Hand-over note: visit to a builder of milling machines

They need a brushless AC servo motor with holding brake, tachometer and encoder for feed axes. It drives a ball screw through a toothed belt. They and two sister plants will take 3,000 a year.

**Duty.** 27 Nm at standstill, 80 Nm peak, 3,000 rpm, from an amplifier with a 300 V bus. 27 Nm at full speed (8.5 kW) is needed for short times only. The belt pulls 1,500 N at the middle of the shaft end. The bearings should last 20,000 hours at an average of 2,000 rpm. With the power off, the brake must hold 12 Nm on a resting axis.

**What it fits.** Pilot 130 j6, 3.5 mm high; four 14 mm holes on a 215 mm circle, for M12 screws put in from behind the flange; on some machines, M10 threads on a 165 mm circle instead. Plain shaft end 32 k6 x 60 mm with an M10 centre thread. Their cables end in a shell size 28 power plug and two 12-pin M23 plugs. The amplifier expects three commutation signals, a three-phase tachometer voltage of 3 V per 1,000 rpm, and 2,500 encoder lines at 5 V.

**Room.** At most 670 mm long with the shaft, and 175 mm above the shaft axis with the power plug on. At most 60 kg, for their hoist arm.

**Surroundings.** Coolant jets, IP65, still air at up to 40 °C. Fitters must be able to change the encoder on the machine without retiming the commutation.

**Cost.** Factory cost under 900 euros.

**Our means.** We turn up to 400 mm long, mill, grind, weld, press sheet, wind coils and assemble. Regular suppliers do castings, forgings, extrusions, powder parts, mouldings, rubber, boards and coatings, besides catalogue parts.

The designer's answer:

**What the bolt circle leaves for the motor**

The mounting screws go in from behind, so the body must stay clear of them. The holes lie 107.5 mm from the axis, and an M12 washer has a radius of 12 mm. I give the 190 mm square housing a channel along each corner, with its root 94.4 mm from the axis, which leaves 13.1 mm there and 12.5 mm at the channel's sides. About 9 mm of wall inside that root gives a stator of 170 mm. A 175 mm stator with the same wall would leave only 10.6 mm, and the washer would foul. So the diameter is settled, and torque has to come from length.

**Torque from cheap magnets**

Rare-earth magnets would shorten the stack, but length isn't scarce and the cost aim is tight. I take ferrite: 36 arcs of 88 g, 3.2 kg in all, 10.8 mm thick. The running gap is 0.8 mm over a 0.4 mm glass bandage. I expect 0.35 T in the gap cold and 0.30 T with the magnets at 100 °C, as ferrite loses about 0.2% per kelvin.

The stack is 225 mm long with a 107 mm bore and 36 slots for six poles. Each phase has 42 turns. With two phases carrying current, 2 x 84 conductors x 0.30 T x 0.225 m x 0.0535 m gives 0.61 Nm/A at best. Pole edges and skew take some of that, so I count on 0.56. That means 48 A for 27 Nm and 143 A for 80 Nm. Cold, at 3,000 rpm, the windings give back a little over 200 V, which leaves the 300 V bus room to drive current.

Magnets passing slots cog. Each of six magnet rings is therefore turned a sixth of a slot pitch, 1.67°, against the last. Each ring sits on its own sintered steel disc. Three keyways, each used either way up, give all six angles from one pressing tool. The discs are shrunk on, and the key only clocks them. It stands 1 mm out of the shaft, and its 8 x 1 x 180 mm of steel at 24.5 mm radius is about 280 g·mm of unbalance. An aluminium plate at each end of the core provides metal to drill away.

At 3,000 rpm each magnet pulls outward with about 400 N. Six of them put 6 x 400 / 2π = 380 N into 37.4 x 0.4 mm of bandage, or 25 MPa, which glass carries easily.

**Getting the heat out without a fan**

A fan with cowl and air intake needs some 80 mm behind the encoder. On a 601 mm motor that makes 681 mm, over the limit, and coolant mist would clog it. So the housing is finned. An extrusion gives the corner channels and 24 grooves for nothing along its length. In cast iron the same 2.9 litres of housing would weigh 21 kg against 8 kg, and the motor would come to 65 kg. Aluminium keeps it at about 52 kg.

Aluminium outgrows the steel stack by 0.0019 mm per kelvin. I bore and hone the seat 0.25 mm under the stack and slip the housing on at 160 °C. About 0.1 mm of grip remains at 100 °C, and it lasts to about 150 °C. A thermal switch in each phase opens at 140 °C, before that. A 4 mm pin only sets the stack's angle.

I estimate 415 W of copper loss at 27 Nm. The outside is about 1.03 m x 0.332 m = 0.34 m². At 60 K over the air and 12 W/m²K it sheds 245 W. The other 170 W, and 18 W from the brake, must pass through the flange into the machine. If the buyer's machine can't take that, the stack must grow into the spare 69 mm of length, though only by some 50 mm before the motor passes 60 kg. This is the design's tightest point.

**Shaft, bearings and brake**

The belt pull acts 51 mm in front of the front bearing's middle, and the bearings stand 333 mm apart. The front one carries 1,500 x 384/333 = 1,730 N, or 1,800 N with its share of the rotor. A 6208 rated at 29 kN lasts (29/1.8)³ = 4,180 million turns, 34,800 hours at 2,000 rpm. The slimmer 6008, at about 17 kN, would reach only some 7,000 hours.

The front bearing is clamped by an inner cap. The rear one, a 6206, floats under a 170 N wave spring. Fixed at both ends, 333 mm of housing would outgrow the shaft by about 0.3 mm over 80 K and load the balls.

At the 32 mm shoulder the pull gives 45 Nm of bending, 14 MPa, and the peak torque 12 MPa of shear. Tripled for notches, they combine to 75 MPa, against some 250 MPa that C45 endures.

The shaft is 498 mm long, past our 400 mm of turning. I split it at 287 mm behind the mounting face, centre the lengths on a 30 mm spigot, and butt-weld them with preheat. Behind the joint lies part of one disc, so the weld sees at most 13 Nm of torque. All seats are ground afterwards between the end centres, so they share one axis.

The brake could stand behind the rear bearing, but there it needs a housing and 32.5 mm of its own. The front winding head is hollow, 113 mm inside. An 82 mm permanent-magnet brake fits there, screwed to the bearing cap. The price is awkward assembly: its leads are plugged in while the flange stands 70 mm off.

**Feedback that survives an encoder change**

An encoder with commutation tracks would save parts, but each exchange would upset the timing. So commutation stays with the motor. A six-pole ring magnet on the shaft serves a small three-phase tachometer and three Hall latches. Stator and board share one carrier, whose slots allow ±10° of shaft angle. The encoder sits behind, on an adapter of its own, driven by a plug-in jaw coupling. A bellows coupling clamped to both shafts would need a hole to its screw, and the shaft would have to be turned, with the brake released, until the screw faced it. An axis that hangs on the brake could then drop on the fitter. The jaws part at any shaft angle while the brake stays on. An elastic spider, squeezed between them, takes out the backlash. It has 1 mm of room at each end, and the warm housing outgrows the shaft there by about 0.4 mm.

**Castings and the power connector**

End shields, feedback housings and connector parts are eight die castings in A380. At 3,000 sets a year the dies pay, and only seats, joints and holes are machined. In return the shapes carry draft, even walls and 0.5 mm of stock. Spigot joints take 2 mm O-rings in 1.5 mm grooves, squeezed 25%.

A power receptacle pointing up, with its plug and the bend of the cable, would pass 175 mm above the axis. An elbow turns it toward the drive end instead, with its axis at 130 mm. The elbow is split at 40°, because the 10 mm² leads' crimped contacts must be clicked in from behind. The leads rise through an edged window in the housing. The brake's two leads run rearward in a sleeve, in a notch of the stack. No cable runs outside.

**Order of assembly**

Wound stator into the hot housing; balanced rotor into the drive end; drive end into the housing; rear shield; elbow and contacts; tachometer, timed; front coupling hub and spider; tachometer housing; adapter with encoder and rear hub; encoder housing. A 2.5 mm gauge sets the front hub off the shaft's shoulder and the rear one off the encoder's face. So the hubs can't press on each other, and the encoder's bearings take only the push of plugging in. Two M8 lifting threads, 81 and 304 mm behind the face, straddle the centre of mass.

**Check against the brief**

- 27 Nm at standstill: 48 A by calculation; the temperature, in still air at 40 °C, is to be tested on a real machine flange.
- 80 Nm peak: the shaft holds; whether cold ferrite bears repeated 143 A is to be tested.
- 3,000 rpm on 300 V: met unloaded, at a little over 200 V. 8.5 kW for short times: not shown; the voltage lost to the winding's inductance must be worked out, and the rest tested with the heat run.
- Bearing life: 34,800 hours by load against 20,000. Grease life when hot must still be worked out and tested, and may call for a high-temperature grease.
- Brake: rated 15 Nm against 12 Nm. That is below the motor's own torque, so it parks an axis and isn't for stopping one. The maker must state its hold in the hot winding head; under 12 Nm, a stronger brake is needed.
- Flange, shaft end, plug sizes and signals: met as given. The buyer must still name the power plug's pin layout.
- Length: met, 601 mm of 670. Height over the axis: met, 156 mm of 175 at the lid; the plug, centred at 130 mm, reaches about as high. The upright signal receptacle leaves 87 mm, against which their plug and its cable's bend must be checked. Mass: met, about 52 kg of 60.
- IP65: to be tested, above all the single lip seal at the shaft. If it leaks, a second lip or a slinger must be added.
- Encoder change: met by design. Four M4, the encoder's connector and four long M5 free it with its adapter, and the timed carrier stays put. The coupling pulls apart at any shaft angle, so the brake stays on and holds a hanging axis, which must be propped as well. The rear hub moves to the new encoder, set with the gauge. Its jaws meet the spider 1 mm before the adapter's spigot enters, so a small turn by hand finds the gaps. How truly the coupling turns the encoder, and whether the encoder's bearings bear the push of plugging in, has to be tested. The index must be found again.
- 900 euros: not costed. Ferrite, the extrusion, the die castings and the single disc tool serve it; the welded shaft costs extra work. Quotes for 3,000 a year must settle it before release.

design.py (build123d, millimetres) builds the pieces and their assembly, and ends with product, the parts list, where each made piece names the folder of its shop programs. Its other words: bodies: what moves as one, the first standing still; joins: how the copies of a body hold; joints: a tree, each at 0 in the pose drawn; cables: drawn only; order: each copy with the way it comes from, and how far; show: about six seconds of the product at work; yearly: how many are made in a year; spec: the ratings, loads, sizes and flows of such a product; drives: what moves each axis; tools: tool points with their payload. Part 1 of 3:

FILE: design.py
"""Brushless AC feed servo motor, frame 112, length C, with brake, tachometer and encoder.

Round pieces are drawn about z, which runs from the mounting face to the rear, with y up.
The connector base and elbow are drawn upright, with y to the rear.
"""
import math
from typing import NamedTuple

from build123d import *


# ---- Shop standards
STOCK, WEB = 0.5, 1.5  # machining stock on die castings, and the skin that is left in cored holes
DRAFT_IN, DRAFT_OUT = 3, 1.5
RIB_T, CORE_LEAD = 4.4, 11  # inner ribs at their root, and the depth of a cored M5 hole
EDGE = 0.5  # lead-in chamfers
SLIP = 0.08  # play of a spigot, off its diameter
SPIGOT_L, REGISTER_L = 7, 7.5
CORD, GROOVE_W, GROOVE_DEPTH, GROOVE_LAND = 2, 2.65, 1.5, 2.2  # O-rings on the spigots, squeezed 25%
RING_LEAD = (1.8, 20)  # length and angle of the lead-in that an O-ring passes, ISO 3601-2
PRY_W, PRY_DEPTH, PRY_ANGLES = 8, 1.3, (20, 250)  # two notches for a screwdriver in each joint of the feedback housings
RELIEF_W, RELIEF_DEPTH = 2, 0.25  # run-out for the grinding wheel
GASKET_T, GASKET_SET = 1, 0.8  # free and squeezed
PITCH = {2.5: 0.45, 3: 0.5, 4: 0.7, 5: 0.8, 6: 1, 8: 1.25, 10: 1.5}
TAP_DRILL = {2.5: 2.05, 3: 2.5, 4: 3.3, 5: 4.2, 6: 5, 8: 6.8, 10: 8.5}
CLEARANCE = {2.5: 2.9, 3: 3.4, 4: 4.5, 5: 5.5, 8: 9}
WASHER_T, SPRING_WASHER_T = 0.8, 0.5
TOOTHED_WASHERS = {3: (6, 3.2, 0.4), 5: (10, 5.3, 0.6)}  # DIN 6798, pressed flat

# ---- Front flange, to DIN 42948: pilot 130 j6 and M10 on 165 as size C200, holes 14 on 215 as size A250
SIZE = 190
HALF = SIZE / 2
FLANGE_T, FLANGE_CORNER_D = 18, 243
PILOT_D, PILOT_H, PILOT_INNER_R = 130, 3.5, 60.5
MOUNT_PCD, MOUNT_D = 215, 14
BOSS_PCD = 165  # four M10 in the diagonal bosses
DISH_Z, DISH_R, SEAL_HUB_R = 5, 58.5, 31
RING_POCKET_R, RING_POCKET_DEPTH, RING_RIB_W = (66.5, 85), 11, 5
RING_POCKET_END = [(42.5, 40), (55, 90)]  # the side of the diagonal web
EJECTOR_D, FLANGE_CORNER_R = 8.4, 6
CORNER_POCKET = [(66, 88.5, 3), (29, 88.5, 2.5), (66, 61, 8.5)]
TIE_AT, TIE_SEAT = (57.5, 78), 10  # the M8 screws that tie the end shields to the housing
CAP_PCD, DISH_HOLE_D = 97, 4.6
DISH_HOLE_DEPTH = 10  # the four holes in the dish are blind, and core the bosses of the cap's screws
SEAL_D, SEAL_Z, SEAL_W, SEAL_LIP_D = 52, 1, 7, 50.5  # circlip and shim pass the lip behind the seal
FRONT_BEARING, FRONT_BEARING_Z = (40, 80, 18), 12  # 6208
BEARING_PLAY = 0.03
FRONT_RING_R, FRONT_RELIEF_Z = 36, 9.5  # shoulders touch the outer ring only
CAP_Z, CAP_GAP, CAP_BOSS_W = 32, 0.3, 11.6  # the gap lets the cap clamp the bearing's outer ring
CAP_BOSS_Z = CAP_Z - CAP_GAP
FLANGE_WALL, FLANGE_RIBS, FLANGE_BOSS_R, DISH_BACK_R, SPIGOT_INNER_R = 4.5, 8, 46.5, 63, 80
SIDE_CORE_L, SIDE_CORE_DEPTH, SIDE_CORE_RIM, BACK_GROOVE_R = 62, 12, 3.2, (87, 90.2)
CORNER_CORES, CORNER_CORE_D = [(71.5, 88.5), (88.5, 71.5), (66.5, 66.5)], 5.5
WEB_CORE_R, WEB_CORE_W, WEB_BOSS_R, WEB_BOSS_W = (64.2, 72), 7.2, (78, 79), 12

# ---- Housing
HOUSING_END = 350
HOUSING_L = HOUSING_END - FLANGE_T
CHANNEL_AT, CHANNEL_R = 63.5, 11
GROOVES, FIN_GROOVE_W, FIN_TIP_R = (38, 48.5, 58), 5.5, 1  # from the middle
FIN_GROOVE_DEPTH = 6
EXTRUDED_BORE, REGISTER_D = 167, 171  # what is left of the raw bore is the stator's shoulder
SEAT_RELIEF_D, SEAT_RELIEF_W = 170.5, 5  # run-out for the boring bar and the hone
STATOR_PIN_D, STATOR_PIN_L, STATOR_PIN_SUNK, STATOR_PIN_Z = 4, 12, 0.3, 300.5  # clocks the stator, and is captive under the base
EYE_X, EYE_Z = 82, 81  # M8 for a lifting eye to DIN 580, whose 36 ring turns clear of the channel's wall
FAR_EYE_Z = 304  # a second one in the far channel puts the centre of mass midway between them
EYE_SEAT_D, SPOT_DEPTH = 21, 0.3  # spot face for the eye's 20 collar
WINDOW_X, WINDOW_Z, WINDOW_R = (-6.5, 19), (313, 341), 5.5  # way of the leads
EDGING_T, EDGING_LIP = 0.8, 1  # round the window
EARTH_X, EARTH_Z, LUG_T, LUG_REACH, LUG_H = 13.5, 336, 1.2, 10, 12
EARTH_PAD, EARTH_PAD_R, EARTH_PAD_Z = (11.5, 23), 5, EARTH_Z - LUG_REACH / 2  # milled bright under the lug, and kept free of paint
LABEL_SIZE, LABEL_AT, LABEL_T = (28, 75), (-9, 70), 0.2

# ---- Stator: 36 slots, 6 poles
STATOR_D, STATOR_BORE, STACK_Z, STACK_L = 170, 107, 79, 225
# The housing goes on at 160 C, with 0.3 of play. It outgrows the stack by 0.0019 a kelvin, so it grips up to 149 C, and by 0.09 at 100 C.
STATOR_SHRINK = 0.25
STATOR_SEAT_D = STATOR_D - STATOR_SHRINK
SLOTS, TOOTH_W, SLOT_R, SLOT_MOUTH, SLOT_NECK_R = 36, 3.4, (55.5, 75), 2.5, 54.5
NOTCHES, NOTCH_ANGLE, NOTCH_W, NOTCH_DEPTH = 6, 50, 6, 2  # weld seams
PIN_NOTCH_W, PIN_NOTCH_DEPTH = STATOR_PIN_D + 0.1, 3  # runs along the housing's pin
DUCT_ANGLE, DUCT_R, SLEEVE_D, SLEEVE_BORE, SLEEVE_PAST = 70, 81.6, 3.6, 2.9, 3  # the brake's leads lie sleeved in a notch of their own
LINER_T, HEAD_GAP = 0.3, 6
LINER_CUFF, SEPARATOR_PAST = HEAD_GAP - LINER_T, 1  # the cuffs reach the phase separators
HEAD_TIERS = {"U": (70.1, 77, 21), "V": (63.3, 69.8, 28), "W": (56.5, 63, 35)}  # radii, length past the stack
HEAD_ENDS = {phase: STACK_Z + STACK_L + tier[2] for phase, tier in HEAD_TIERS.items()}
HEAD_R = {phase: (tier[0] + tier[1]) / 2 for phase, tier in HEAD_TIERS.items()}
SWITCH_SIZE, SWITCH_ANGLES = (4, 9, 7), {"U": 108, "V": 122, "W": 138}  # a thermal switch is bedded in the rear head of each phase
STAR_ANGLE, STAR_ARC, STAR_SIZE = 270, 16, 9.5

# ---- Rotor behind the seal
SHAFT_END_D, SHAFT_END_L = 32.01, 60
CENTRE_D, CENTRE_TAP, CENTRE_TAP_L, CENTRE_DRILL_L = 13, 10, 22, 28  # M10 behind a 60 degree centre
TRACK_D, K5 = 39.95, 0.01  # the seal's track is hardened and ground
SHOULDER_R = 1.2  # the blend at the shaft end's shoulder
# The shaft is too long for the lathe: two turned lengths are centred by a spigot and butt-welded behind the keyway, where it carries little.
# It is then straightened, milled, and ground as one piece between its two end centres, so that all seats share one axis
JOINT_Z, JOINT_D, JOINT_L, JOINT_GRIP = 287, 30, 25, 0.02
WELD_ROOT_R, WELD_BEVEL = 18, 30  # a V seam, welded full and ground flush; the bead isn't drawn
SNAP_GROOVE_D, SNAP_GROOVE_W, SNAP_T, SNAP_D = 38, 1.85, 1.75, 47.4  # circlip AV 40, whose lugs point inward
SHIM_D, SHIM_T = 50, 0.5  # DIN 988, picked from 0.2 to 0.8: one sets the brake's gap, one takes up the play at the circlip
SNAP_Z = FRONT_BEARING_Z - SHIM_T - SNAP_T
BRAKE_BORE, COLLAR_D, CORE_SEAT_D = 42, 53, 48
BRAKE_SEAT_D = BRAKE_BORE + 0.05
# The core is one sintered disc for each ring of magnets. The discs are warmed and slid on; the fit carries the torque, and the key clocks them.
DISCS, DISC_D, DISC_BORE, DISC_HOLE_D, DISC_HOLE_PCD, DISC_LAND = 6, 82.9, 47.96, 7, 66, 0.3
CORE_L, DISC_T = STACK_L, STACK_L / DISCS
POLE_RIB_W, POLE_RIB_H = 4.1, 2  # the magnets lie between these
# The key is a low one: each disc's other two keyways stay empty, so the balancing plates must offset all that stands out of the shaft.
KEY_W, KEY_H, KEY_L, KEY_SUNK, KEY_PLAY = 8, 5, 180, 4, (0.1, 0.3)  # play in the discs: across, and over the key
KEY_Z, KEY_FLOOR_R, KEY_ANGLE = STACK_Z + CORE_L / 2, CORE_SEAT_D / 2 - KEY_SUNK, 90
PLATE_T, PLATE_D, PLATE_BORE = 6.35, 104.5, 47.91  # shrunk on, and tied to the core by the bandage
POLES, MAGNET_R, MAGNET_ARC, MAGNET_L = 6, (41.5, 52.3), 54, 37.4
SKEW = 360 / SLOTS / DISCS
KEYWAY_TURNS = [120 * k + (k + 0.5) * SKEW for k in range(DISCS // 2)]  # three keyways, each used both ways up, give the six steps of skew
BANDAGE_T = 0.4

# ---- Bearing cap and brake
CAP_D, CAP_T, CAP_BORE, CAP_RECESS = 110, 7, 50, 1
CAP_SPIGOT_L = CAP_Z - FRONT_BEARING_Z - FRONT_BEARING[2]
BRAKE_D, BRAKE_L, BRAKE_BODY_L, BRAKE_PCD = 82, 32.5, 23.7, 62
BRAKE_GAP = 0.4  # 0.3 once the wave spring has taken up the front bearing's play
BRAKE_Z = CAP_Z + CAP_T - CAP_RECESS
CLIP_R, CLIP_ANGLE, CLIP_REACH, CLIP_W, CLIP_T, CLIP_BORE = 49, 215, 7, 7, 0.6, 2.8  # holds the brake's leads on the cap
BRAKE_SOCKET_Z, BRAKE_SOCKET_L, BRAKE_SOCKET_T, BRAKE_SOCKET_ARC = 48, 18, 5.5, 8  # laced on the outer front head
BRAKE_PLUG, BRAKE_PLUG_IN, BRAKE_PLUG_R = (3.4, 7.6, 16), 8, HEAD_TIERS["U"][1] + BRAKE_SOCKET_T / 2
PLUG_GRIP = 0.04  # of a plug's friction lock

# ---- Rear shield, from its joint face
SHIELD_D, SHIELD_T, EAR_W, EAR_T = 189, 6, 16, 10
SHIELD_L, SHIELD_HUB_R = 63, (66.5, 65.2)
REAR_BEARING, REAR_BEARING_Z, FLOAT_PLAY = (30, 62, 16), -4, 0.02  # 6206
CREEP_RING_BORE = 61.5  # an O-ring in the seat, squeezed 12%, keeps the outer ring from turning and lets it slide
SPRING_H, SPRING_INNER_R, SHIELD_HOLE_R = 3, 26, 23
SPRING_SEAT_Z = REAR_BEARING_Z + REAR_BEARING[2] + SPRING_H
PARTITION_Z, CARRIER_PILOT_D, CARRIER_PILOT_L, TIMING_BOSS_L = 21, 66, 2, 12
SHIELD_BOSS_R, SHIELD_HOLLOW_R, SHIELD_ROOM_R, SHIELD_RIBS = 36, 62, 61, 6
TIMING_BOSS_W, PAD_CORE = 9, (22, 10)
COVER_REGISTER_D, COVER_PCD, COVER_BOSS_W, COVER_CORE = 124, 108, 11, (25.5, 6.4)
FEEDBACK_PAD_R, FEEDBACK_PAD_Z, PAD_W, PAD_DEPTH = 68.5, 35, 27, 15  # behind the elbow

# ---- Tachometer, from the shield's partition
CARRIER_Z = HOUSING_END + PARTITION_Z
CARRIER_D, CARRIER_T, CARRIER_TUBE_D, CARRIER_L, CARRIER_BORE = 94, 7, 71, 24, 59
CARRIER_PCD, TIMING_COUNT, TIMING_START, TIMING_ARC = 83, 3, 90, 20
TACHO_D, TACHO_BORE, TACHO_SLOTS, TACHO_SHEETS, TACHO_STACK_Z = 64, 36.4, 18, 24, 11
TACHO_SHEET_T, TACHO_SLOT, TACHO_SLOT_R, TACHO_MOUTH, TACHO_HEAD = 0.5, (8, 3.8), 23.5, 1.5, 4.5
TACHO_L = TACHO_SHEET_T * TACHO_SHEETS
TACHO_LINER_T, TACHO_CUFF = 0.25, 1  # the cuffs keep the heads off the end sheets
TAB_W, TAB_H, TAB_ANGLE, TAB_SLOT_W = 5.9, 2, 50, 6  # a tab on each sheet lies in a slot of the carrier, and clocks it to the Hall sensors
GLUE = 0.08
HUB_Z, HUB_L, HUB_BORE, HUB_D, HUB_COLLAR_D, HUB_COLLAR_T, TACHO_MAGNET_D = 372, 30, 18, 27, 36, 8, 35
# The hub's set screw bears on a flat in line with the rotor's key, and its pin lies in a notch of the magnet; the carrier's slots trim the rest.
HUB_PIN_D, HUB_PIN_L, HUB_PIN_R, HUB_PIN_PLAY = 2, 10, 15.5, 0.1
HUB_FLAT_R, HUB_FLAT_L = HUB_BORE / 2 - 0.5, 6.35
SPACER_L = 25
BOARD_D, BOARD_HOLE_D, BOARD_T, BOARD_NOTCH_W = 92, 18, 1.6, 20
BOARD_Z = CARRIER_Z + CARRIER_T + SPACER_L
# Each Hall latch is in line with a tachometer slot, and switches 30 electrical degrees after its phase's voltage passes zero, with the carrier in mid-slot.
HALL_R, HALL_ANGLES = 18.5, {"U": 300, "V": 260, "W": 220}  # in the field at the magnet's outer edge, 120 electrical degrees apart in the windings' sequence
SOCKETS = {10: ((0, 24), 180), 4: ((-31, -4), 90)}  # JST PH headers: pins, place and angle on the board
SOCKET_PITCH, SOCKET_W, SOCKET_H, PLUG_H = 2, 4.5, 6, 8

# ---- Tachometer housing, encoder adapter and encoder housing, each from its joint face
COVER_Z, COVER_L, COVER_R, COVER_RIM_L = HOUSING_END + SHIELD_L, 38, (64.8, 60.5), 8.5
COVER_ROOM_R, COVER_WALL = (58.2, 56.5), 3.5
ADAPTER_Z, ADAPTER_L, ADAPTER_R = COVER_Z + COVER_L, 19, (55.5, 54.5)
LUG_R, LUG_W, LUG_L, SCALLOP_W, SCALLOP_Z, SEAL_WASHER_T = 59.5, 24, 17, 11, 4.5, 1
RECESS_W, RECESS_DEPTH = 21, 1.5
SCREW_CORD, SCREW_RING_SEAT = 1.5, (8.8, 1.15)  # an O-ring round each long screw, under the adapter
ADAPTER_REGISTER_D, CUP_REGISTER_D = 80, 74
WEB_Z, WEB_HOLE_D, ADAPTER_HOLLOW_R, ADAPTER_POCKET_R, ADAPTER_DECK = (2, 6), 26, 35.5, (42.1, 50), 15
ENCODER_D, ENCODER_L, ENCODER_PILOT_D, ENCODER_PILOT_L, ENCODER_PCD = 58, 39, 50, 3, 42  # synchro flange 58
ENCODER_SHAFT_D, ENCODER_SHAFT_L, TAIL_END_D = 6, 10, 8
COUPLING_D, COUPLING_L, COUPLING_HUB_L = 19, 26, 8  # plug-in jaw coupling with clamp hubs, which parts at any shaft angle
JAW_R, JAW_ARC, JAW_ROOM, SPIDER_BORE, SPIDER_GRIP = 5.7, 50, 1, 9, 0.2  # two jaws on each hub; the spider's legs are wider than the gaps by the grip, in degrees
CLAMP_X, CLAMP_Z, CLAMP_SEAT, CLAMP_SLIT = 6.5, 3.2, 2.5, 0.8  # screw and slit of each hub
COUPLING_FLOAT = 2.5  # a gauge sets the motor's hub so far off the shaft's shoulder, and the encoder's hub off the encoder's face
ENCODER_Z = ADAPTER_Z + WEB_Z[1]
COUPLING_Z = ENCODER_Z - ENCODER_SHAFT_L - EDGE + COUPLING_HUB_L - COUPLING_L
ENCODER_SOCKET_R = 14  # on the encoder's back
CUP_Z, CUP_L, CUP_R, CUP_TURN = ADAPTER_Z + ADAPTER_L, 71, (36.5, 34.5), 35
CUP_COLLAR_R, CUP_COLLAR_L = (50, 49), 18
CUP_RIBS, CUP_RIB_T, CUP_RIB_R, CUP_RIB_END = 16, 3, (44, 37), 63
CUP_ROOM_R, CUP_POCKET_R, CUP_DECK, CUP_END_T = (33.3, 31.2), (39.8, 45.7), 14.5, 3
CUP_PCD, CUP_SEAT_Z, CUP_SEAT_W, CUP_SCREW_ANGLE = 88, 12, 8.6, 45
ENCODER_PAD_R, ENCODER_PAD_Z = 43, 48

# ---- Receptacles
POWER_FLANGE, POWER_FLANGE_T, POWER_HOLES, POWER_D, POWER_L = 50.8, 3.2, 39.7, 44.45, 22.2  # flange and thread of MIL-DTL-5015 shell 28
POWER_BACK_D, POWER_BACK_L, POWER_HOLE_D, POWER_WAY_D, POWER_CUP_L = 41.3, 6, 42, 37, 11  # the rear barrel of shell 28
THICK_PIN_D, THICK_PIN_L, THICK_PIN_AT, THIN_PIN_D, THIN_PIN_L, THIN_PIN_AT = 5, 18, 6.9, 2, 15, 13
PIN_BARB, PIN_BARB_L = 0.4, 2  # snaps into the resilient insert
SIGNAL_FLANGE, SIGNAL_FLANGE_T, SIGNAL_HOLES, SIGNAL_D, SIGNAL_L = 26, 2.5, 19.8, 23, 19  # M23 x 1, 12 pins
SIGNAL_BACK_D, SIGNAL_BACK_L, SIGNAL_HOLE_D = 18, 9, 19

# ---- Connector base, elbow and lid, from their common front face
BASE_Y, BASE_W, BASE_L, BASE_T = 292, 86, 71, 8
BASE_SCREW_X, BASE_SCREW_Y, BASE_SCREW_SUNK = GROOVES[0], (17.5, 53.5), 3
THROAT_Y, THROAT, THROAT_R = 29.5, (41, 44), 5
BASE_CORE, BASE_CORE_Y, BASE_CORE_DEPTH = (48, 7), 64, 4
BASE_GASKET, GASKET_RECESS, GASKET_RECESS_R = 54, 55.5, 7
FOOT_W, FOOT_L, FOOT_T, FOOT_SCREW_X, FOOT_SCREW_Y = 72, 65, 7, 31, (5, 60)
ELBOW_W, ELBOW_L, ELBOW_H, ELBOW_FRONT_T, ELBOW_WALL = 50, 57, 52.5, 6.5, 5
SEAM_ANGLE, POWER_H = 40, 27
POWER_HOLE_L, POWER_WAY_L = ELBOW_FRONT_T + 2, ELBOW_FRONT_T + 5  # the receptacle's hole breaks right through the drafted wall
LEDGE_Y, LEDGE_Z = 10.8, (44, 46.5)  # inside the front wall: it carries the upper side of the lid's gasket
SEAM_L = (ELBOW_L - ELBOW_FRONT_T) / math.cos(math.radians(SEAM_ANGLE))
LID_T, HUMP_W, HUMP_H, LID_WALL, LID_SCREW_X, LID_SCREW_Y = 9, 31, 24, 3, 20.5, 37

UP, DOWN = (0, 0, 1), (0, 0, -1)
ON_BASE = (Align.CENTER, Align.CENTER, Align.MIN)
HANGING = (Align.CENTER, Align.CENTER, Align.MAX)
SEAM = Plane(origin=(0, ELBOW_FRONT_T, ELBOW_H), x_dir=(1, 0, 0),
             z_dir=(0, math.sin(math.radians(SEAM_ANGLE)), math.cos(math.radians(SEAM_ANGLE))))


def tan(angle):
    return math.tan(math.radians(angle))


def polar(r, angle):
    return r * math.cos(math.radians(angle)), r * math.sin(math.radians(angle))


def bolt_circle(pcd, count, start, z):
    return [(*polar(pcd / 2, start + k * 360 / count), z) for k in range(count)]


def four_ways(x, y, z):
    return [(x, y, z), (-y, x, z), (-x, -y, z), (y, -x, z)]


def square(pitch):
    return [(i * pitch / 2, j * pitch / 2) for i, j in ((1, 1), (-1, 1), (-1, -1), (1, -1))]


# ---- Hole patterns
class Holes(NamedTuple):
    at: list  # the mouths
    along: tuple  # into the metal
    d: float
    depth: float
    tap: float = 0
    tap_depth: float = 0
    sink: float = 0  # diameter of a 90 degree countersink
    through: bool = False

    @property
    def pitch(self):
        return PITCH[self.tap]


def tapped(at, along, size, length, depth=None, through=False):
    return Holes(at, along, TAP_DRILL[size], depth or length + 3 * PITCH[size], size, length, 0, through)


def plain(at, along, d, depth, sink=0):
    return Holes(at, along, d, depth, sink=sink, through=True)


def pad_holes(r, z):
    return tapped([(x, r, z + dz) for x, dz in square(SIGNAL_HOLES)], (0, -1, 0), 2.5, 5.6, 6.6)


TIES = four_ways(*TIE_AT, 0) + four_ways(-TIE_AT[0], TIE_AT[1], 0)
EARS = TIES[4:]
MOUNT_HOLES = plain(bolt_circle(MOUNT_PCD, 4, 45, 0), UP, MOUNT_D, FLANGE_T, MOUNT_D + 1)
BOSS_HOLES = tapped(bolt_circle(BOSS_PCD, 4, 45, 0), UP, 10, 11.5, 14)
TIE_HOLES = plain([(x, y, TIE_SEAT) for x, y, _ in TIES], UP, CLEARANCE[8], FLANGE_T - TIE_SEAT)
CAP_THREADS = tapped(bolt_circle(CAP_PCD, 4, 0, CAP_BOSS_Z), DOWN, 5, 10)
DISH_HOLES = Holes(bolt_circle(CAP_PCD, 4, 0, DISH_Z), UP, DISH_HOLE_D, DISH_HOLE_DEPTH)
FRONT_THREADS = tapped(TIES, UP, 8, 20)
REAR_THREADS = tapped([(x, y, HOUSING_L) for x, y, _ in EARS], DOWN, 8, 20)
EYE_THREADS = tapped([(x, CHANNEL_AT - SPOT_DEPTH, z - FLANGE_T) for x, z in ((-EYE_X, EYE_Z), (EYE_X, FAR_EYE_Z))], (0, -1, 0), 8, 15)
EYE_SEATS = Holes(EYE_THREADS.at, (0, 1, 0), EYE_SEAT_D, 2)
BASE_THREADS = tapped([(s * BASE_SCREW_X, HALF - FIN_GROOVE_DEPTH, BASE_Y + y - FLANGE_T) for s in (1, -1) for y in BASE_SCREW_Y],
                      (0, -1, 0), 4, 7.5, 8.8)
EARTH_THREAD = tapped([(-EARTH_X, HALF - SPOT_DEPTH, EARTH_Z - FLANGE_T)], (0, -1, 0), 5, 12, 12, through=True)
STATOR_PIN_HOLE = plain([(0, HALF, STATOR_PIN_Z - FLANGE_T)], (0, -1, 0), STATOR_PIN_D - 0.02, STATOR_PIN_L)
CAP_HOLES = plain(bolt_circle(CAP_PCD, 4, 0, 0), UP, CLEARANCE[5], CAP_T)
BRAKE_HOLES = plain(bolt_circle(BRAKE_PCD, 4, 45, 0), UP, CLEARANCE[4], CAP_T - CAP_RECESS, 9)
CLIP_THREAD = tapped([(*polar(CLIP_R, CLIP_ANGLE), 0)], UP, 3, CAP_T, CAP_T, through=True)
EAR_HOLES = plain(EARS, UP, CLEARANCE[8], EAR_T)
COVER_THREADS = tapped(bolt_circle(COVER_PCD, 4, 45, SHIELD_L - REGISTER_L), DOWN, 5, 12, 15)
TIMING_THREADS = tapped(bolt_circle(CARRIER_PCD, TIMING_COUNT, TIMING_START, PARTITION_Z - TIMING_BOSS_L), UP, 4, TIMING_BOSS_L, TIMING_BOSS_L, through=True)
FEEDBACK_THREADS = pad_holes(FEEDBACK_PAD_R, FEEDBACK_PAD_Z)
SPACER_THREADS = tapped(bolt_circle(CARRIER_PCD, 3, 30, 0), UP, 3, CARRIER_T, CARRIER_T, through=True)
HUB_THREAD = tapped([(0, HUB_COLLAR_D / 2, HUB_COLLAR_T / 2)], (0, -1, 0), 4, 9.5, 9.5, through=True)
HUB_PIN_HOLE = plain([(0, -HUB_PIN_R, 0)], UP, HUB_PIN_D - 0.02, HUB_COLLAR_T)
COVER_HOLES = plain(bolt_circle(COVER_PCD, 4, 45, COVER_L), DOWN, CLEARANCE[5], COVER_RIM_L)
SCREW_RING_SEATS = Holes(COVER_HOLES.at, DOWN, *SCREW_RING_SEAT)
SCALLOP_HOLES = plain(bolt_circle(COVER_PCD, 4, 45, 0), UP, CLEARANCE[5], SCALLOP_Z)
ENCODER_HOLES = plain(bolt_circle(ENCODER_PCD, 3, 90, WEB_Z[1]), DOWN, CLEARANCE[4], WEB_Z[1] - WEB_Z[0])
CUP_THREADS = tapped(bolt_circle(CUP_PCD, 4, CUP_SCREW_ANGLE + CUP_TURN, ADAPTER_L), DOWN, 4, 10)
CUP_HOLES = plain(bolt_circle(CUP_PCD, 4, CUP_SCREW_ANGLE, 0), UP, CLEARANCE[4], CUP_SEAT_Z)
SIGNAL_THREADS = pad_holes(ENCODER_PAD_R, ENCODER_PAD_Z)
BASE_HOLES = plain([(s * BASE_SCREW_X, y, BASE_T) for s in (1, -1) for y in BASE_SCREW_Y], DOWN, CLEARANCE[4], BASE_T)
BASE_COUNTERBORES = Holes(BASE_HOLES.at, DOWN, 7.5, BASE_SCREW_SUNK)
FOOT_THREADS = tapped([(s * FOOT_SCREW_X, y, BASE_T) for s in (1, -1) for y in FOOT_SCREW_Y], DOWN, 4, BASE_T, BASE_T, through=True)
FOOT_HOLES = plain([(x, y, 0) for x, y, _ in FOOT_THREADS.at], UP, CLEARANCE[4], FOOT_T)
POWER_THREADS = tapped([(x, 0, POWER_H + z) for x, z in square(POWER_HOLES)], (0, 1, 0), 3, 5, 6)
LID_HOLES = plain([(s * LID_SCREW_X, LID_SCREW_Y, 0) for s in (1, -1)], UP, CLEARANCE[3], LID_T)
LID_THREADS = tapped([tuple(SEAM.from_local_coords(p)) for p in LID_HOLES.at], tuple(-SEAM.z_dir), 3, 7.5)


# ---- Turned contours (radius, z), each in the order in which it is cut
def spigot(register_d, outer_r, face=0, way=-1):
    """A spigot that stands out from a joint face, from its tip to the face's rim."""
    r, tip = (register_d - SLIP) / 2, face + way * SPIGOT_L
    return [(r - EDGE, tip), (r, tip - way * EDGE), (r, face), (outer_r, face)]


def ring_groove(register_d, face=0, way=-1):
    """Root radius and flanks of the O-ring groove in a spigot."""
    return (register_d / 2 - GROOVE_DEPTH, *sorted((face + way * GROOVE_LAND, face + way * (GROOVE_LAND + GROOVE_W))))


def register(d, face, depth, inner_r, way=-1, lead=0.8, angle=45):
    """A bore with a lead-in and a floor, from its mouth inward."""
    return [(d / 2 + lead * tan(angle), face), (d / 2, face + way * lead), (d / 2, face + way * depth), (inner_r, face + way * depth)]


def steps(z, *lengths):
    """A shaft from z on: (diameter, end) for each length, with a chamfer on each outside corner."""
    points = []
    for k, (d, end) in enumerate(lengths):
        before, after = lengths[k - 1][0] if k else 0, lengths[k + 1][0] if k + 1 < len(lengths) else 0
        lead_in, lead_out = (min(max(d - other, 0) / 2, 2 * EDGE if d > 20 and end - z > 4 else EDGE) for other in (before, after))
        lead_in, lead_out = (c if c < (d - other) / 2 or c < EDGE else EDGE for c, other in ((lead_in, before), (lead_out, after)))
        points += [(d / 2 - lead_in, z), (d / 2, z + lead_in), (d / 2, end - lead_out), (d / 2 - lead_out, end)]
        z = end
    return [p for k, p in enumerate(points) if not k or math.dist(p, points[k - 1]) > 1e-6]


def bevelled(contour):
    """A shaft's contour, with the chamfer at the joint opened out to one side of the weld's V."""
    return [(r, z) if r < WELD_ROOT_R or abs(z - JOINT_Z) > 2 else (WELD_ROOT_R, z) if z == JOINT_Z else
            (r, JOINT_Z + math.copysign((r - WELD_ROOT_R) * tan(WELD_BEVEL), z - JOINT_Z)) for r, z in contour]


FLANGE_PILOT = [(PILOT_INNER_R - 2, -PILOT_H), (PILOT_D / 2 - EDGE, -PILOT_H), (PILOT_D / 2, EDGE - PILOT_H),
                (PILOT_D / 2, 0), (FLANGE_CORNER_D / 2 + 2, 0)]
FLANGE_SEAL_BORE = register(SEAL_D, SEAL_Z, SEAL_W, SEAL_LIP_D / 2, 1, EDGE) + [(SEAL_LIP_D / 2, FRONT_RELIEF_Z + 1)]
FLANGE_SPIGOT = spigot(REGISTER_D, FLANGE_CORNER_D / 2 + 2, FLANGE_T, 1)
FLANGE_BEARING_BORE = register(FRONT_BEARING[1], CAP_BOSS_Z, CAP_BOSS_Z - FRONT_BEARING_Z, FRONT_RING_R)
HOUSING_FRONT = register(REGISTER_D, 0, REGISTER_L, EXTRUDED_BORE / 2 - 1, 1, *RING_LEAD)
HOUSING_REAR = register(REGISTER_D, HOUSING_L, REGISTER_L, 0, -1, *RING_LEAD)[:3] + [(STATOR_SEAT_D / 2, HOUSING_L - REGISTER_L - RING_LEAD[0])]
SEAT_RELIEF = (SEAT_RELIEF_D / 2, STACK_Z - FLANGE_T, STACK_Z - FLANGE_T + SEAT_RELIEF_W)
SHIELD_SPIGOT = spigot(REGISTER_D, HALF + EAR_W)
SHIELD_BOSS_Z = REAR_BEARING_Z - 1.5
SHIELD_BEARING_BORE = register(REAR_BEARING[1] + FLOAT_PLAY, SHIELD_BOSS_Z, SPRING_SEAT_Z - SHIELD_BOSS_Z, SHIELD_HOLE_R - 1, 1)
CREEP_RING_Z = REAR_BEARING_Z + REAR_BEARING[2] / 2
CREEP_GROOVE = (CREEP_RING_BORE / 2 + CORD, CREEP_RING_Z - GROOVE_W / 2, CREEP_RING_Z + GROOVE_W / 2)
SHIELD_REGISTER = register(COVER_REGISTER_D, SHIELD_L, REGISTER_L, COVER_PCD / 2 - 8, -1, *RING_LEAD)
SHIELD_PILOT = [(CARRIER_D / 2 + 1, PARTITION_Z)] + register(CARRIER_PILOT_D, PARTITION_Z, CARRIER_PILOT_L, SHIELD_HOLE_R - 1, lead=EDGE)
COVER_SPIGOT = spigot(COVER_REGISTER_D, COVER_R[0] + 2)
COVER_REGISTER = register(ADAPTER_REGISTER_D, COVER_L, REGISTER_L + 2, ADAPTER_REGISTER_D / 2 - 2, -1, *RING_LEAD)
ADAPTER_SPIGOT = spigot(ADAPTER_REGISTER_D, LUG_R + 2)
ADAPTER_REGISTER = register(CUP_REGISTER_D, ADAPTER_L, REGISTER_L, CUP_REGISTER_D / 2 - 2, -1, *RING_LEAD)
ADAPTER_PILOT = register(ENCODER_PILOT_D + 0.02, WEB_Z[1] + 2.5, 2.5, WEB_HOLE_D / 2 - 1, lead=EDGE)
CUP_SPIGOT = spigot(CUP_REGISTER_D, CUP_COLLAR_R[0] + 2)
CAP_SPIGOT_R = (FRONT_BEARING[1] - SLIP) / 2
CAP_FRONT = [(FRONT_RING_R, -CAP_SPIGOT_L), (CAP_SPIGOT_R - EDGE, -CAP_SPIGOT_L), (CAP_SPIGOT_R, EDGE - CAP_SPIGOT_L),
             (CAP_SPIGOT_R, 0), (CAP_D / 2, 0)]
CAP_RELIEF = [(FRONT_RING_R, -CAP_SPIGOT_L), (FRONT_RING_R, 0), (CAP_BORE / 2, 0)]
CAP_REAR = register(BRAKE_D + 0.05, CAP_T, CAP_RECESS, CAP_BORE / 2, lead=0.3)
CARRIER_OUTSIDE = steps(0.2 - CARRIER_PILOT_L, (CARRIER_PILOT_D - SLIP, 0), (CARRIER_D, CARRIER_T), (CARRIER_TUBE_D, CARRIER_L))
CARRIER_INSIDE = register(TACHO_D + GLUE, CARRIER_L, CARRIER_L - TACHO_STACK_Z, CARRIER_BORE / 2, lead=EDGE) + [(CARRIER_BORE / 2, 0.2 - CARRIER_PILOT_L)]
HUB_OUTSIDE = [(HUB_COLLAR_D / 2, 0), (HUB_COLLAR_D / 2, HUB_COLLAR_T), ((HUB_D - GLUE) / 2, HUB_COLLAR_T),
               ((HUB_D - GLUE) / 2, HUB_L - EDGE), ((HUB_D - GLUE) / 2 - EDGE, HUB_L)]
SLEEVE_Z = FRONT_BEARING_Z + FRONT_BEARING[2] + SHIM_T  # where the armature's sleeve bears on its shim
FRONT_SEAT_END, REAR_SEAT_Z = SLEEVE_Z + 1, HOUSING_END + REAR_BEARING_Z
COLLAR_Z, CORE_SEAT_END = (BRAKE_Z + BRAKE_L, STACK_Z - PLATE_T), 312
TAIL_END = COUPLING_Z + COUPLING_HUB_L + 1.5
DRIVE_LENGTHS = [(SHAFT_END_D, 0), (TRACK_D, FRONT_BEARING_Z - 1), (FRONT_BEARING[0] + K5, FRONT_SEAT_END),
                 (BRAKE_SEAT_D, COLLAR_Z[0]), (COLLAR_D, COLLAR_Z[1]), (CORE_SEAT_D, JOINT_Z)]
TAIL_LENGTHS = [(JOINT_D, JOINT_Z), (CORE_SEAT_D, CORE_SEAT_END), (38, REAR_SEAT_Z), (REAR_BEARING[0] + K5, REAR_SEAT_Z + REAR_BEARING[2] + 1),
                (25, HUB_Z), (HUB_BORE - 0.02, HUB_Z + HUB_L), (14, COUPLING_Z - COUPLING_FLOAT), (TAIL_END_D - 0.02, TAIL_END)]
DRIVE_SOCKET = register(JOINT_D - JOINT_GRIP, JOINT_Z, JOINT_L + EDGE, 0, lead=1)
DRIVE_GROOVES = [(SNAP_GROOVE_D / 2, SNAP_Z, SNAP_Z + SNAP_GROOVE_W),
                 (FRONT_BEARING[0] / 2 - RELIEF_DEPTH, FRONT_SEAT_END - RELIEF_W, FRONT_SEAT_END),
                 (BRAKE_SEAT_D / 2 - RELIEF_DEPTH, COLLAR_Z[0] - RELIEF_W, COLLAR_Z[0])]
CORE_GROOVE = (CORE_SEAT_D / 2 - RELIEF_DEPTH, COLLAR_Z[1], COLLAR_Z[1] + RELIEF_W)
SPIGOT_GROOVE = (JOINT_D / 2 - RELIEF_DEPTH, JOINT_Z - RELIEF_W, JOINT_Z)
TAIL_GROOVES = [(d / 2 - RELIEF_DEPTH, z, z + RELIEF_W)
                for d, z in ((TAIL_END_D, COUPLING_Z - COUPLING_FLOAT), (HUB_BORE, HUB_Z), (REAR_BEARING[0], REAR_SEAT_Z))]
DRIVE_CENTRE = [(CENTRE_D / 2, -SHAFT_END_L), (TAP_DRILL[CENTRE_TAP] / 2, (CENTRE_D - TAP_DRILL[CENTRE_TAP]) / 2 / tan(30) - SHAFT_END_L)]
TAIL_CENTRE_D = 3.5  # 60 degree centre hole


# ---- Features that several pieces share
def outline(points, plane=Plane.XY):
    """A closed outline; a third number rounds that corner."""
    with BuildSketch(plane) as sketch:
        Polygon(*[p[:2] for p in points], align=None)
        for x, y, radius in (p for p in points if len(p) == 3):
            fillet(sketch.vertices().sort_by_distance((x, y, 0))[0], radius)
    return sketch.sketch


def revolved(points, mode=Mode.ADD):
    revolve(outline(points, Plane.XZ), Axis.Z, mode=mode)


def turn_off(contour, z):
    """Takes away what lies between a contour and the level z."""
    revolved([*contour, (contour[-1][0], z), (contour[0][0], z)], Mode.SUBTRACT)


def bore_out(contour):
    """Takes away what lies between a contour and the axis."""
    ends = [(0, z) for r, z in (contour[-1], contour[0]) if r]
    revolved([*contour, *ends], Mode.SUBTRACT)


def groove(r, z0, z1):
    revolved([(r, z0), (r + 4, z0), (r + 4, z1), (r, z1)], Mode.SUBTRACT)


def inner_groove(r, z0, z1):
    tube(2 * r, 2 * r - 8, z1 - z0, z0, Mode.SUBTRACT)


def drill(*patterns):
    for holes in patterns:
        r, mouth = holes.d / 2, max(holes.sink, holes.tap, holes.d) / 2
        wall = [(mouth, 0), (r, mouth - r)] if holes.sink else [(mouth, 0), (mouth, holes.tap_depth), (r, holes.tap_depth)]
        wall = wall[:2] if holes.tap_depth == holes.depth else wall[:1 if mouth == r else 3] + [(r, holes.depth)]
        with BuildPart(mode=Mode.PRIVATE) as hole:
            revolved([(0, 0), *wall, (0, holes.depth)])
        with Locations(*[Plane(origin=p, z_dir=holes.along) for p in holes.at]):
            add(hole.part, mode=Mode.SUBTRACT)


def cored(holes, depth, d=None):
    """Tapered leads for a hole pattern, made by pins in the die."""
    r = (d or holes.d - 0.3) / 2
    with Locations(*[Plane(origin=Vector(p) - Vector(holes.along) * STOCK, z_dir=holes.along) for p in holes.at]):
        Cone(r, r - 0.16 * math.sqrt(depth + STOCK), depth + STOCK, align=ON_BASE, mode=Mode.SUBTRACT)


def drafted(sketch, height, draft):
    """A boss or core that rises from a sketch (or hangs from it, for a negative height) and narrows as it goes."""
    with BuildPart() as part:
        for face in sketch.faces():
            face = face if face.normal_at().Z * height > 0 else -face
            extrude(face, amount=abs(height), taper=draft)
    return part.part


def radial_slot(r0, r1, width, z):
    """A slot outline along x, its ends centred at r0 and r1."""
    with BuildSketch(Plane.XY.offset(z)) as sketch:
        with Locations(((r0 + r1) / 2, 0)):
            SlotCenterToCenter(r1 - r0, width)
    return sketch.sketch


def rounded_plate(width, length, radius, at=(0, 0, 0)):
    with BuildSketch(Plane(origin=at)) as sketch:
        RectangleRounded(width, length, radius)
    return sketch.sketch


def around(feature, count, start=0, mode=Mode.ADD):
    with PolarLocations(0, count, start):
        add(feature, mode=mode)


def tube(outer_d, inner_d, length, z=0, mode=Mode.ADD):
    revolved([(inner_d / 2, z), (outer_d / 2, z), (outer_d / 2, z + length), (inner_d / 2, z + length)], mode)


def pry_notches(inner_r, face):
    """Cast into a rear joint face, from inner_r outward, on the side that faces down and away."""
    notch = drafted(radial_slot(inner_r + PRY_W / 2, HALF, PRY_W, face + STOCK), -PRY_DEPTH - STOCK, 10)
    with Locations(*[Rot(0, 0, angle) for angle in PRY_ANGLES]):
        add(notch, mode=Mode.SUBTRACT)


def receptacle_seat(r, z):
    """The milled pad of a signal receptacle, with its hole."""
    with Locations(Plane(origin=(0, r, z), x_dir=(1, 0, 0), z_dir=(0, 1, 0))):
        Box(PAD_W + 4, PAD_W + 4, 3, align=ON_BASE, mode=Mode.SUBTRACT)
        Cylinder(SIGNAL_HOLE_D / 2, PAD_DEPTH, align=HANGING, mode=Mode.SUBTRACT)


# ---- Housing
def housing_section():
    with BuildSketch() as section:
        Rectangle(SIZE, SIZE)
        with GridLocations(SIZE, SIZE, 2, 2):
            RectangleRounded(SIZE - 2 * CHANNEL_AT, SIZE - 2 * CHANNEL_AT, CHANNEL_R, mode=Mode.SUBTRACT)
        for at in GROOVES:
            with PolarLocations(HALF, 4), Locations((0, at), (0, -at)):
                RectangleRounded(2 * FIN_GROOVE_DEPTH, FIN_GROOVE_W, 0.7 if at == BASE_SCREW_X else 2, mode=Mode.SUBTRACT)
        fillet([v for v in section.vertices() if max(abs(v.X), abs(v.Y)) > HALF - 0.01], FIN_TIP_R)
        Circle(EXTRUDED_BORE / 2, mode=Mode.SUBTRACT)
    return section.sketch


def window(inset, level):
    with BuildSketch(Plane.XZ.offset(-level)) as sketch:
        with Locations((sum(WINDOW_X) / 2, sum(WINDOW_Z) / 2 - FLANGE_T)):
            RectangleRounded(WINDOW_X[1] - WINDOW_X[0] - 2 * inset, WINDOW_Z[1] - WINDOW_Z[0] - 2 * inset, WINDOW_R - inset)
    return sketch.sketch


def make_housing():
    with BuildPart() as housing:
        extrude(housing_section(), HOUSING_L)
        bore_out(HOUSING_FRONT)
        bore_out([*HOUSING_REAR, (STATOR_SEAT_D / 2, STACK_Z - FLANGE_T)])
        inner_groove(*SEAT_RELIEF)
        extrude(window(0, HALF), 15, mode=Mode.SUBTRACT)
        with BuildSketch(Plane.XZ.offset(-HALF)), Locations((-EARTH_X, EARTH_PAD_Z - FLANGE_T)):
            RectangleRounded(*EARTH_PAD, EARTH_PAD_R)
        extrude(amount=SPOT_DEPTH, mode=Mode.SUBTRACT)
        drill(FRONT_THREADS, REAR_THREADS, EYE_SEATS, EYE_THREADS, BASE_THREADS, EARTH_THREAD, STATOR_PIN_HOLE)
    return housing.part


def make_window_edging():
    with BuildPart() as edging:
        extrude(window(-EDGING_LIP, HALF + EDGING_T), EDGING_T)
        extrude(window(0, HALF), 15)
        extrude(window(EDGING_T, HALF + 1), 17, mode=Mode.SUBTRACT)
        Cylinder(STATOR_SEAT_D / 2 - 0.3, HOUSING_L, align=ON_BASE, mode=Mode.SUBTRACT)
    return edging.part


def make_label():
    with BuildPart() as label:
        extrude(rounded_plate(*LABEL_SIZE, 1), LABEL_T)
    return label.part


# ---- Front flange
def flange_pockets():
    """One ring pocket and one screw pocket, and their mirror images in the diagonal."""
    with BuildSketch(Plane.XY.offset(-STOCK)) as ring:
        Circle(RING_POCKET_R[1])
        Circle(RING_POCKET_R[0], mode=Mode.SUBTRACT)
        Polygon(*RING_POCKET_END, *[(RING_RIB_W / 2, y) for _, y in RING_POCKET_END[::-1]], align=None, mode=Mode.INTERSECT)
        fillet(ring.vertices(), 2)
    with BuildPart() as pockets:
        add(drafted(ring.sketch, RING_POCKET_DEPTH + STOCK, DRAFT_IN))
        add(drafted(outline(CORNER_POCKET, Plane.XY.offset(-STOCK)), TIE_SEAT + STOCK, DRAFT_IN))
        fillet(pockets.edges().filter_by_position(Axis.Z, TIE_SEAT - 0.1, FLANGE_T), 1)
        mirror(about=Plane(origin=(0, 0, 0), z_dir=(1, -1, 0)))
    return pockets.part


def flange_cores():
    """What is cored from behind along one side and in one corner."""
    back = FLANGE_T + STOCK
    with BuildSketch(Plane.XY.offset(back)) as cores:
        with Locations((HALF - SIDE_CORE_RIM, 0)):
            Rectangle(HALF / 2, SIDE_CORE_L, align=(Align.MAX, Align.CENTER))
        Circle(BACK_GROOVE_R[0] + 0.5, mode=Mode.SUBTRACT)
        fillet(cores.vertices(), 1.5)
        with Locations(*CORNER_CORES):
            Circle(CORNER_CORE_D / 2)
    with BuildPart() as part:
        add(drafted(cores.sketch, -SIDE_CORE_DEPTH, DRAFT_IN))
        around(drafted(radial_slot(*WEB_CORE_R, WEB_CORE_W, back + WEB), DISH_Z - 1 - back - WEB, DRAFT_IN), 1, 45)
        fillet(part.edges().filter_by_position(Axis.Z, 0, back - SIDE_CORE_DEPTH + 0.1), 0.6)
    return part.part

def flange_casting():
    back, boss_top, spigot_top = FLANGE_T + STOCK, CAP_BOSS_Z + STOCK, FLANGE_T + SPIGOT_L + STOCK
    bore_r, seal_r = FRONT_BEARING[1] / 2 - STOCK, SEAL_D / 2 - STOCK
    dish, shelf, rim_r = DISH_Z + FLANGE_WALL, RING_POCKET_DEPTH + FLANGE_WALL, SPIGOT_INNER_R - 0.4
    with BuildSketch(Plane.XY.offset(back)) as plan:
        Rectangle(SIZE, SIZE)
        Circle(FLANGE_CORNER_D / 2, mode=Mode.INTERSECT)
        fillet(plan.vertices(), FLANGE_CORNER_R)
    with BuildPart() as casting:
        add(drafted(plan.sketch, -back - STOCK, 1.2))
        revolved([(0, -PILOT_H - STOCK), (PILOT_D / 2 + STOCK, -PILOT_H - STOCK), (PILOT_D / 2 + 0.7, 0), (0, 0)])
        revolved([(0, back), (REGISTER_D / 2 + 0.8, back), (REGISTER_D / 2 + STOCK, spigot_top), (SPIGOT_INNER_R, spigot_top),
                  (rim_r, back + 1), (FLANGE_BOSS_R, back + 1), (FLANGE_BOSS_R - 0.7, boss_top), (0, boss_top)])
        # the dish round the seal
        revolved([(0, -PILOT_H - 1), (PILOT_INNER_R + 0.2, -PILOT_H - 1), (DISH_R, DISH_Z, 2.5), (SEAL_HUB_R + 1.5, DISH_Z, 2),
                  (SEAL_HUB_R, SEAL_Z, 1), (0, SEAL_Z)], Mode.SUBTRACT)
        # cored from behind, with ribs and bosses
        revolved([(FLANGE_BOSS_R, back + 1), (FLANGE_BOSS_R + 0.5, dish, 2), (DISH_BACK_R - 0.5, dish, 2), (DISH_BACK_R, shelf, 2),
                  (rim_r - 0.2, shelf, 2), (rim_r, back + 1)], Mode.SUBTRACT)
        around(drafted(radial_slot(FLANGE_BOSS_R - 2.5, SPIGOT_INNER_R, RIB_T, dish - 0.5), 12, DRAFT_IN), FLANGE_RIBS, 180 / FLANGE_RIBS)
        around(drafted(radial_slot(FLANGE_BOSS_R + 0.5, CAP_PCD / 2, CAP_BOSS_W, dish - 0.5), boss_top - dish + 0.5, 2), 4)
        around(drafted(radial_slot(*WEB_BOSS_R, WEB_BOSS_W, shelf - 0.5), FLANGE_WALL, DRAFT_IN), 4, 45)
        around(flange_cores(), 4, mode=Mode.SUBTRACT)
        revolved([(BACK_GROOVE_R[0], back), (BACK_GROOVE_R[0] + 0.3, back - FLANGE_WALL, 1), (BACK_GROOVE_R[1] - 0.3, back - FLANGE_WALL, 1),
                  (BACK_GROOVE_R[1], back)], Mode.SUBTRACT)
        bore_out([(seal_r, SEAL_Z), (SEAL_LIP_D / 2 - 0.3, FRONT_RELIEF_Z), (FRONT_RING_R - 0.2, FRONT_RELIEF_Z, 1),
                  (FRONT_RING_R, FRONT_BEARING_Z + STOCK), (bore_r - 0.6, FRONT_BEARING_Z + STOCK, 0.8), (bore_r + 0.2, boss_top)])
        around(flange_pockets(), 4, mode=Mode.SUBTRACT)
        with Locations((0, 0, 2)), PolarLocations(sum(RING_POCKET_R) / 2, 4):
            Cone(EJECTOR_D / 2, EJECTOR_D / 2 + 0.5, RING_POCKET_DEPTH - 1, align=ON_BASE)  # ejector bosses on the ribs
        cored(MOUNT_HOLES, back)
        cored(BOSS_HOLES, BOSS_HOLES.depth + WEB)
        cored(TIE_HOLES, back - TIE_SEAT)
        cored(CAP_THREADS, CORE_LEAD)
        cored(DISH_HOLES, DISH_HOLES.depth, DISH_HOLES.d)
    return casting.part


def make_front_flange():
    with BuildPart() as flange:
        add(flange_casting())
        turn_off(FLANGE_PILOT, -PILOT_H - 2)
        bore_out(FLANGE_SEAL_BORE)
        turn_off([(SPIGOT_INNER_R - 2, FLANGE_T + SPIGOT_L), *FLANGE_SPIGOT], CAP_Z + 2)
        turn_off([(0, CAP_BOSS_Z), (CAP_D / 2, CAP_BOSS_Z)], CAP_Z + 2)
        groove(*ring_groove(REGISTER_D, FLANGE_T, 1))
        bore_out(FLANGE_BEARING_BORE)
        drill(MOUNT_HOLES, BOSS_HOLES, TIE_HOLES, CAP_THREADS)
    return flange.part


def make_bearing_cap():
    with BuildPart() as cap:
        revolved([*CAP_FRONT, (CAP_D / 2, CAP_T), *CAP_REAR, *CAP_RELIEF[:0:-1]])
        drill(CAP_HOLES, BRAKE_HOLES, CLIP_THREAD)
    return cap.part


# ---- Rear shield
def shield_casting():
    end, tip, floor = SHIELD_L + STOCK, -SPIGOT_L - STOCK, SPRING_SEAT_Z - STOCK
    bore_r, recess = REAR_BEARING[1] / 2 - STOCK, PARTITION_Z - CARRIER_PILOT_L + STOCK
    with BuildPart() as casting:
        revolved([(SHIELD_HOLE_R + 0.4, floor), (bore_r - 0.6, floor, 0.8), (bore_r + 0.2, SHIELD_BOSS_Z), (SHIELD_BOSS_R, SHIELD_BOSS_Z, 1),
                  (SHIELD_BOSS_R + 1, floor + 1, 2), (SHIELD_HOLLOW_R - 0.5, floor + 1, 2), (SHIELD_HOLLOW_R + 0.4, SHIELD_T - FLANGE_WALL, 3),
                  (SPIGOT_INNER_R + 0.3, SHIELD_T - FLANGE_WALL, 2), (SPIGOT_INNER_R + 0.8, tip), (REGISTER_D / 2 + STOCK, tip),
                  (REGISTER_D / 2 + 0.8, -STOCK, 0.8), (SHIELD_D / 2, -STOCK), (SHIELD_D / 2 - 0.3, SHIELD_T, 1),
                  (SHIELD_HUB_R[0], SHIELD_T, 4), (SHIELD_HUB_R[1], end), (SHIELD_ROOM_R + 0.6, end), (SHIELD_ROOM_R - 0.6, PARTITION_Z - 1, 2),
                  (CARRIER_D / 2 + 0.6, PARTITION_Z - 1, 0.8), (CARRIER_D / 2, PARTITION_Z + STOCK), (CARRIER_PILOT_D / 2 - STOCK, PARTITION_Z + STOCK),
                  (CARRIER_PILOT_D / 2 - 0.7, recess, 0.8), (SHIELD_HOLE_R, recess)])
        ear_r = math.hypot(*TIE_AT)
        around(drafted(radial_slot(ear_r - 2, ear_r, EAR_W + 0.6, -STOCK), EAR_T + STOCK, 2), 4, math.degrees(math.atan2(EARS[0][1], EARS[0][0])))
        # ribs and bosses inside
        around(drafted(radial_slot(SHIELD_BOSS_R, SHIELD_HOLLOW_R + 0.5, RIB_T, floor + 2), 0.5 - floor, DRAFT_IN), SHIELD_RIBS)
        around(drafted(radial_slot(SHIELD_BOSS_R + 4, CARRIER_PCD / 2, TIMING_BOSS_W, floor + 2), PARTITION_Z - TIMING_BOSS_L - floor - 2, DRAFT_IN),
               TIMING_COUNT, TIMING_START)
        with BuildPart(mode=Mode.PRIVATE) as boss:
            add(drafted(radial_slot(COVER_PCD / 2, SHIELD_ROOM_R + 3, COVER_BOSS_W, PARTITION_Z - 2), end - REGISTER_L - PARTITION_Z + 2, 1.4))
            Cylinder(SHIELD_ROOM_R + 2, SHIELD_L, align=ON_BASE, mode=Mode.INTERSECT)
        around(boss.part, 4, 45)
        pad_r = FEEDBACK_PAD_R + STOCK
        with BuildPart(mode=Mode.PRIVATE) as pad:
            add(drafted(rounded_plate(PAD_W + 1.4, 18, 2, (0, pad_r - 8.2, SHIELD_T - 1)), FEEDBACK_PAD_Z + PAD_W / 2 - SHIELD_T + 1, 1))
            Cylinder(SHIELD_ROOM_R + 2.5, SHIELD_L, align=ON_BASE, mode=Mode.SUBTRACT)
        add(pad.part)
        add(drafted(rounded_plate(*PAD_CORE, 2, (0, SHIELD_ROOM_R + 0.3, 1)), floor, 2), mode=Mode.SUBTRACT)
        pry_notches(SHIELD_ROOM_R - PRY_W / 2, SHIELD_L)
        cored(EAR_HOLES, EAR_T - WEB)
        cored(COVER_THREADS, CORE_LEAD)
        cored(plain(bolt_circle(COVER_PCD, 4, 45, floor + 1), UP, 0, 0), *COVER_CORE)
    return casting.part


def make_rear_shield():
    with BuildPart() as shield:
        add(shield_casting())
        turn_off([(SPIGOT_INNER_R - 2, -SPIGOT_L), *SHIELD_SPIGOT], -SPIGOT_L - 2)
        groove(*ring_groove(REGISTER_D))
        bore_out(SHIELD_BEARING_BORE)
        inner_groove(*CREEP_GROOVE)
        turn_off([(0, SHIELD_L), (SHIELD_HUB_R[0], SHIELD_L)], SHIELD_L + 2)
        bore_out(SHIELD_REGISTER)
        turn_off(SHIELD_PILOT, PARTITION_Z + 2)
        receptacle_seat(FEEDBACK_PAD_R, FEEDBACK_PAD_Z)
        drill(EAR_HOLES, COVER_THREADS, TIMING_THREADS, FEEDBACK_THREADS)
    return shield.part


# ---- Feedback housings
def tacho_housing_casting():
    end, tip, bore_r = COVER_L + STOCK, -SPIGOT_L - STOCK, ADAPTER_REGISTER_D / 2 - STOCK
    with BuildPart() as casting:
        revolved([(COVER_ROOM_R[0], tip), (COVER_REGISTER_D / 2 + STOCK, tip), (COVER_REGISTER_D / 2 + 0.8, -STOCK, 0.8), (COVER_R[0], -STOCK),
                  (COVER_R[1], end, 1), (bore_r + 0.2, end), (bore_r - 0.3, COVER_L - COVER_RIM_L), (bore_r + 4, COVER_L - COVER_RIM_L, 1),
                  (bore_r + 4.3, COVER_L - COVER_WALL, 1.5), (COVER_ROOM_R[1], COVER_L - COVER_WALL, 2)])
        with BuildPart(mode=Mode.PRIVATE) as boss:
            add(drafted(radial_slot(COVER_PCD / 2, COVER_R[1], COVER_BOSS_W + 0.5, COVER_L - 3), 3 - COVER_RIM_L, DRAFT_IN))
            Cylinder(COVER_R[1] - 1.5, 3 * COVER_L, mode=Mode.INTERSECT)
        around(boss.part, 4, 45)
        pry_notches(ADAPTER_R[0] - 3, COVER_L)
        cored(COVER_HOLES, COVER_RIM_L - WEB)
    return casting.part


def make_tacho_housing():
    with BuildPart() as housing:
        add(tacho_housing_casting())
        turn_off([(0, -SPIGOT_L), *COVER_SPIGOT], -SPIGOT_L - 2)
        groove(*ring_groove(COVER_REGISTER_D))
        turn_off([(0, COVER_L), (COVER_R[0], COVER_L)], COVER_L + 2)
        bore_out(COVER_REGISTER)
        drill(COVER_HOLES, SCREW_RING_SEATS)
    return housing.part
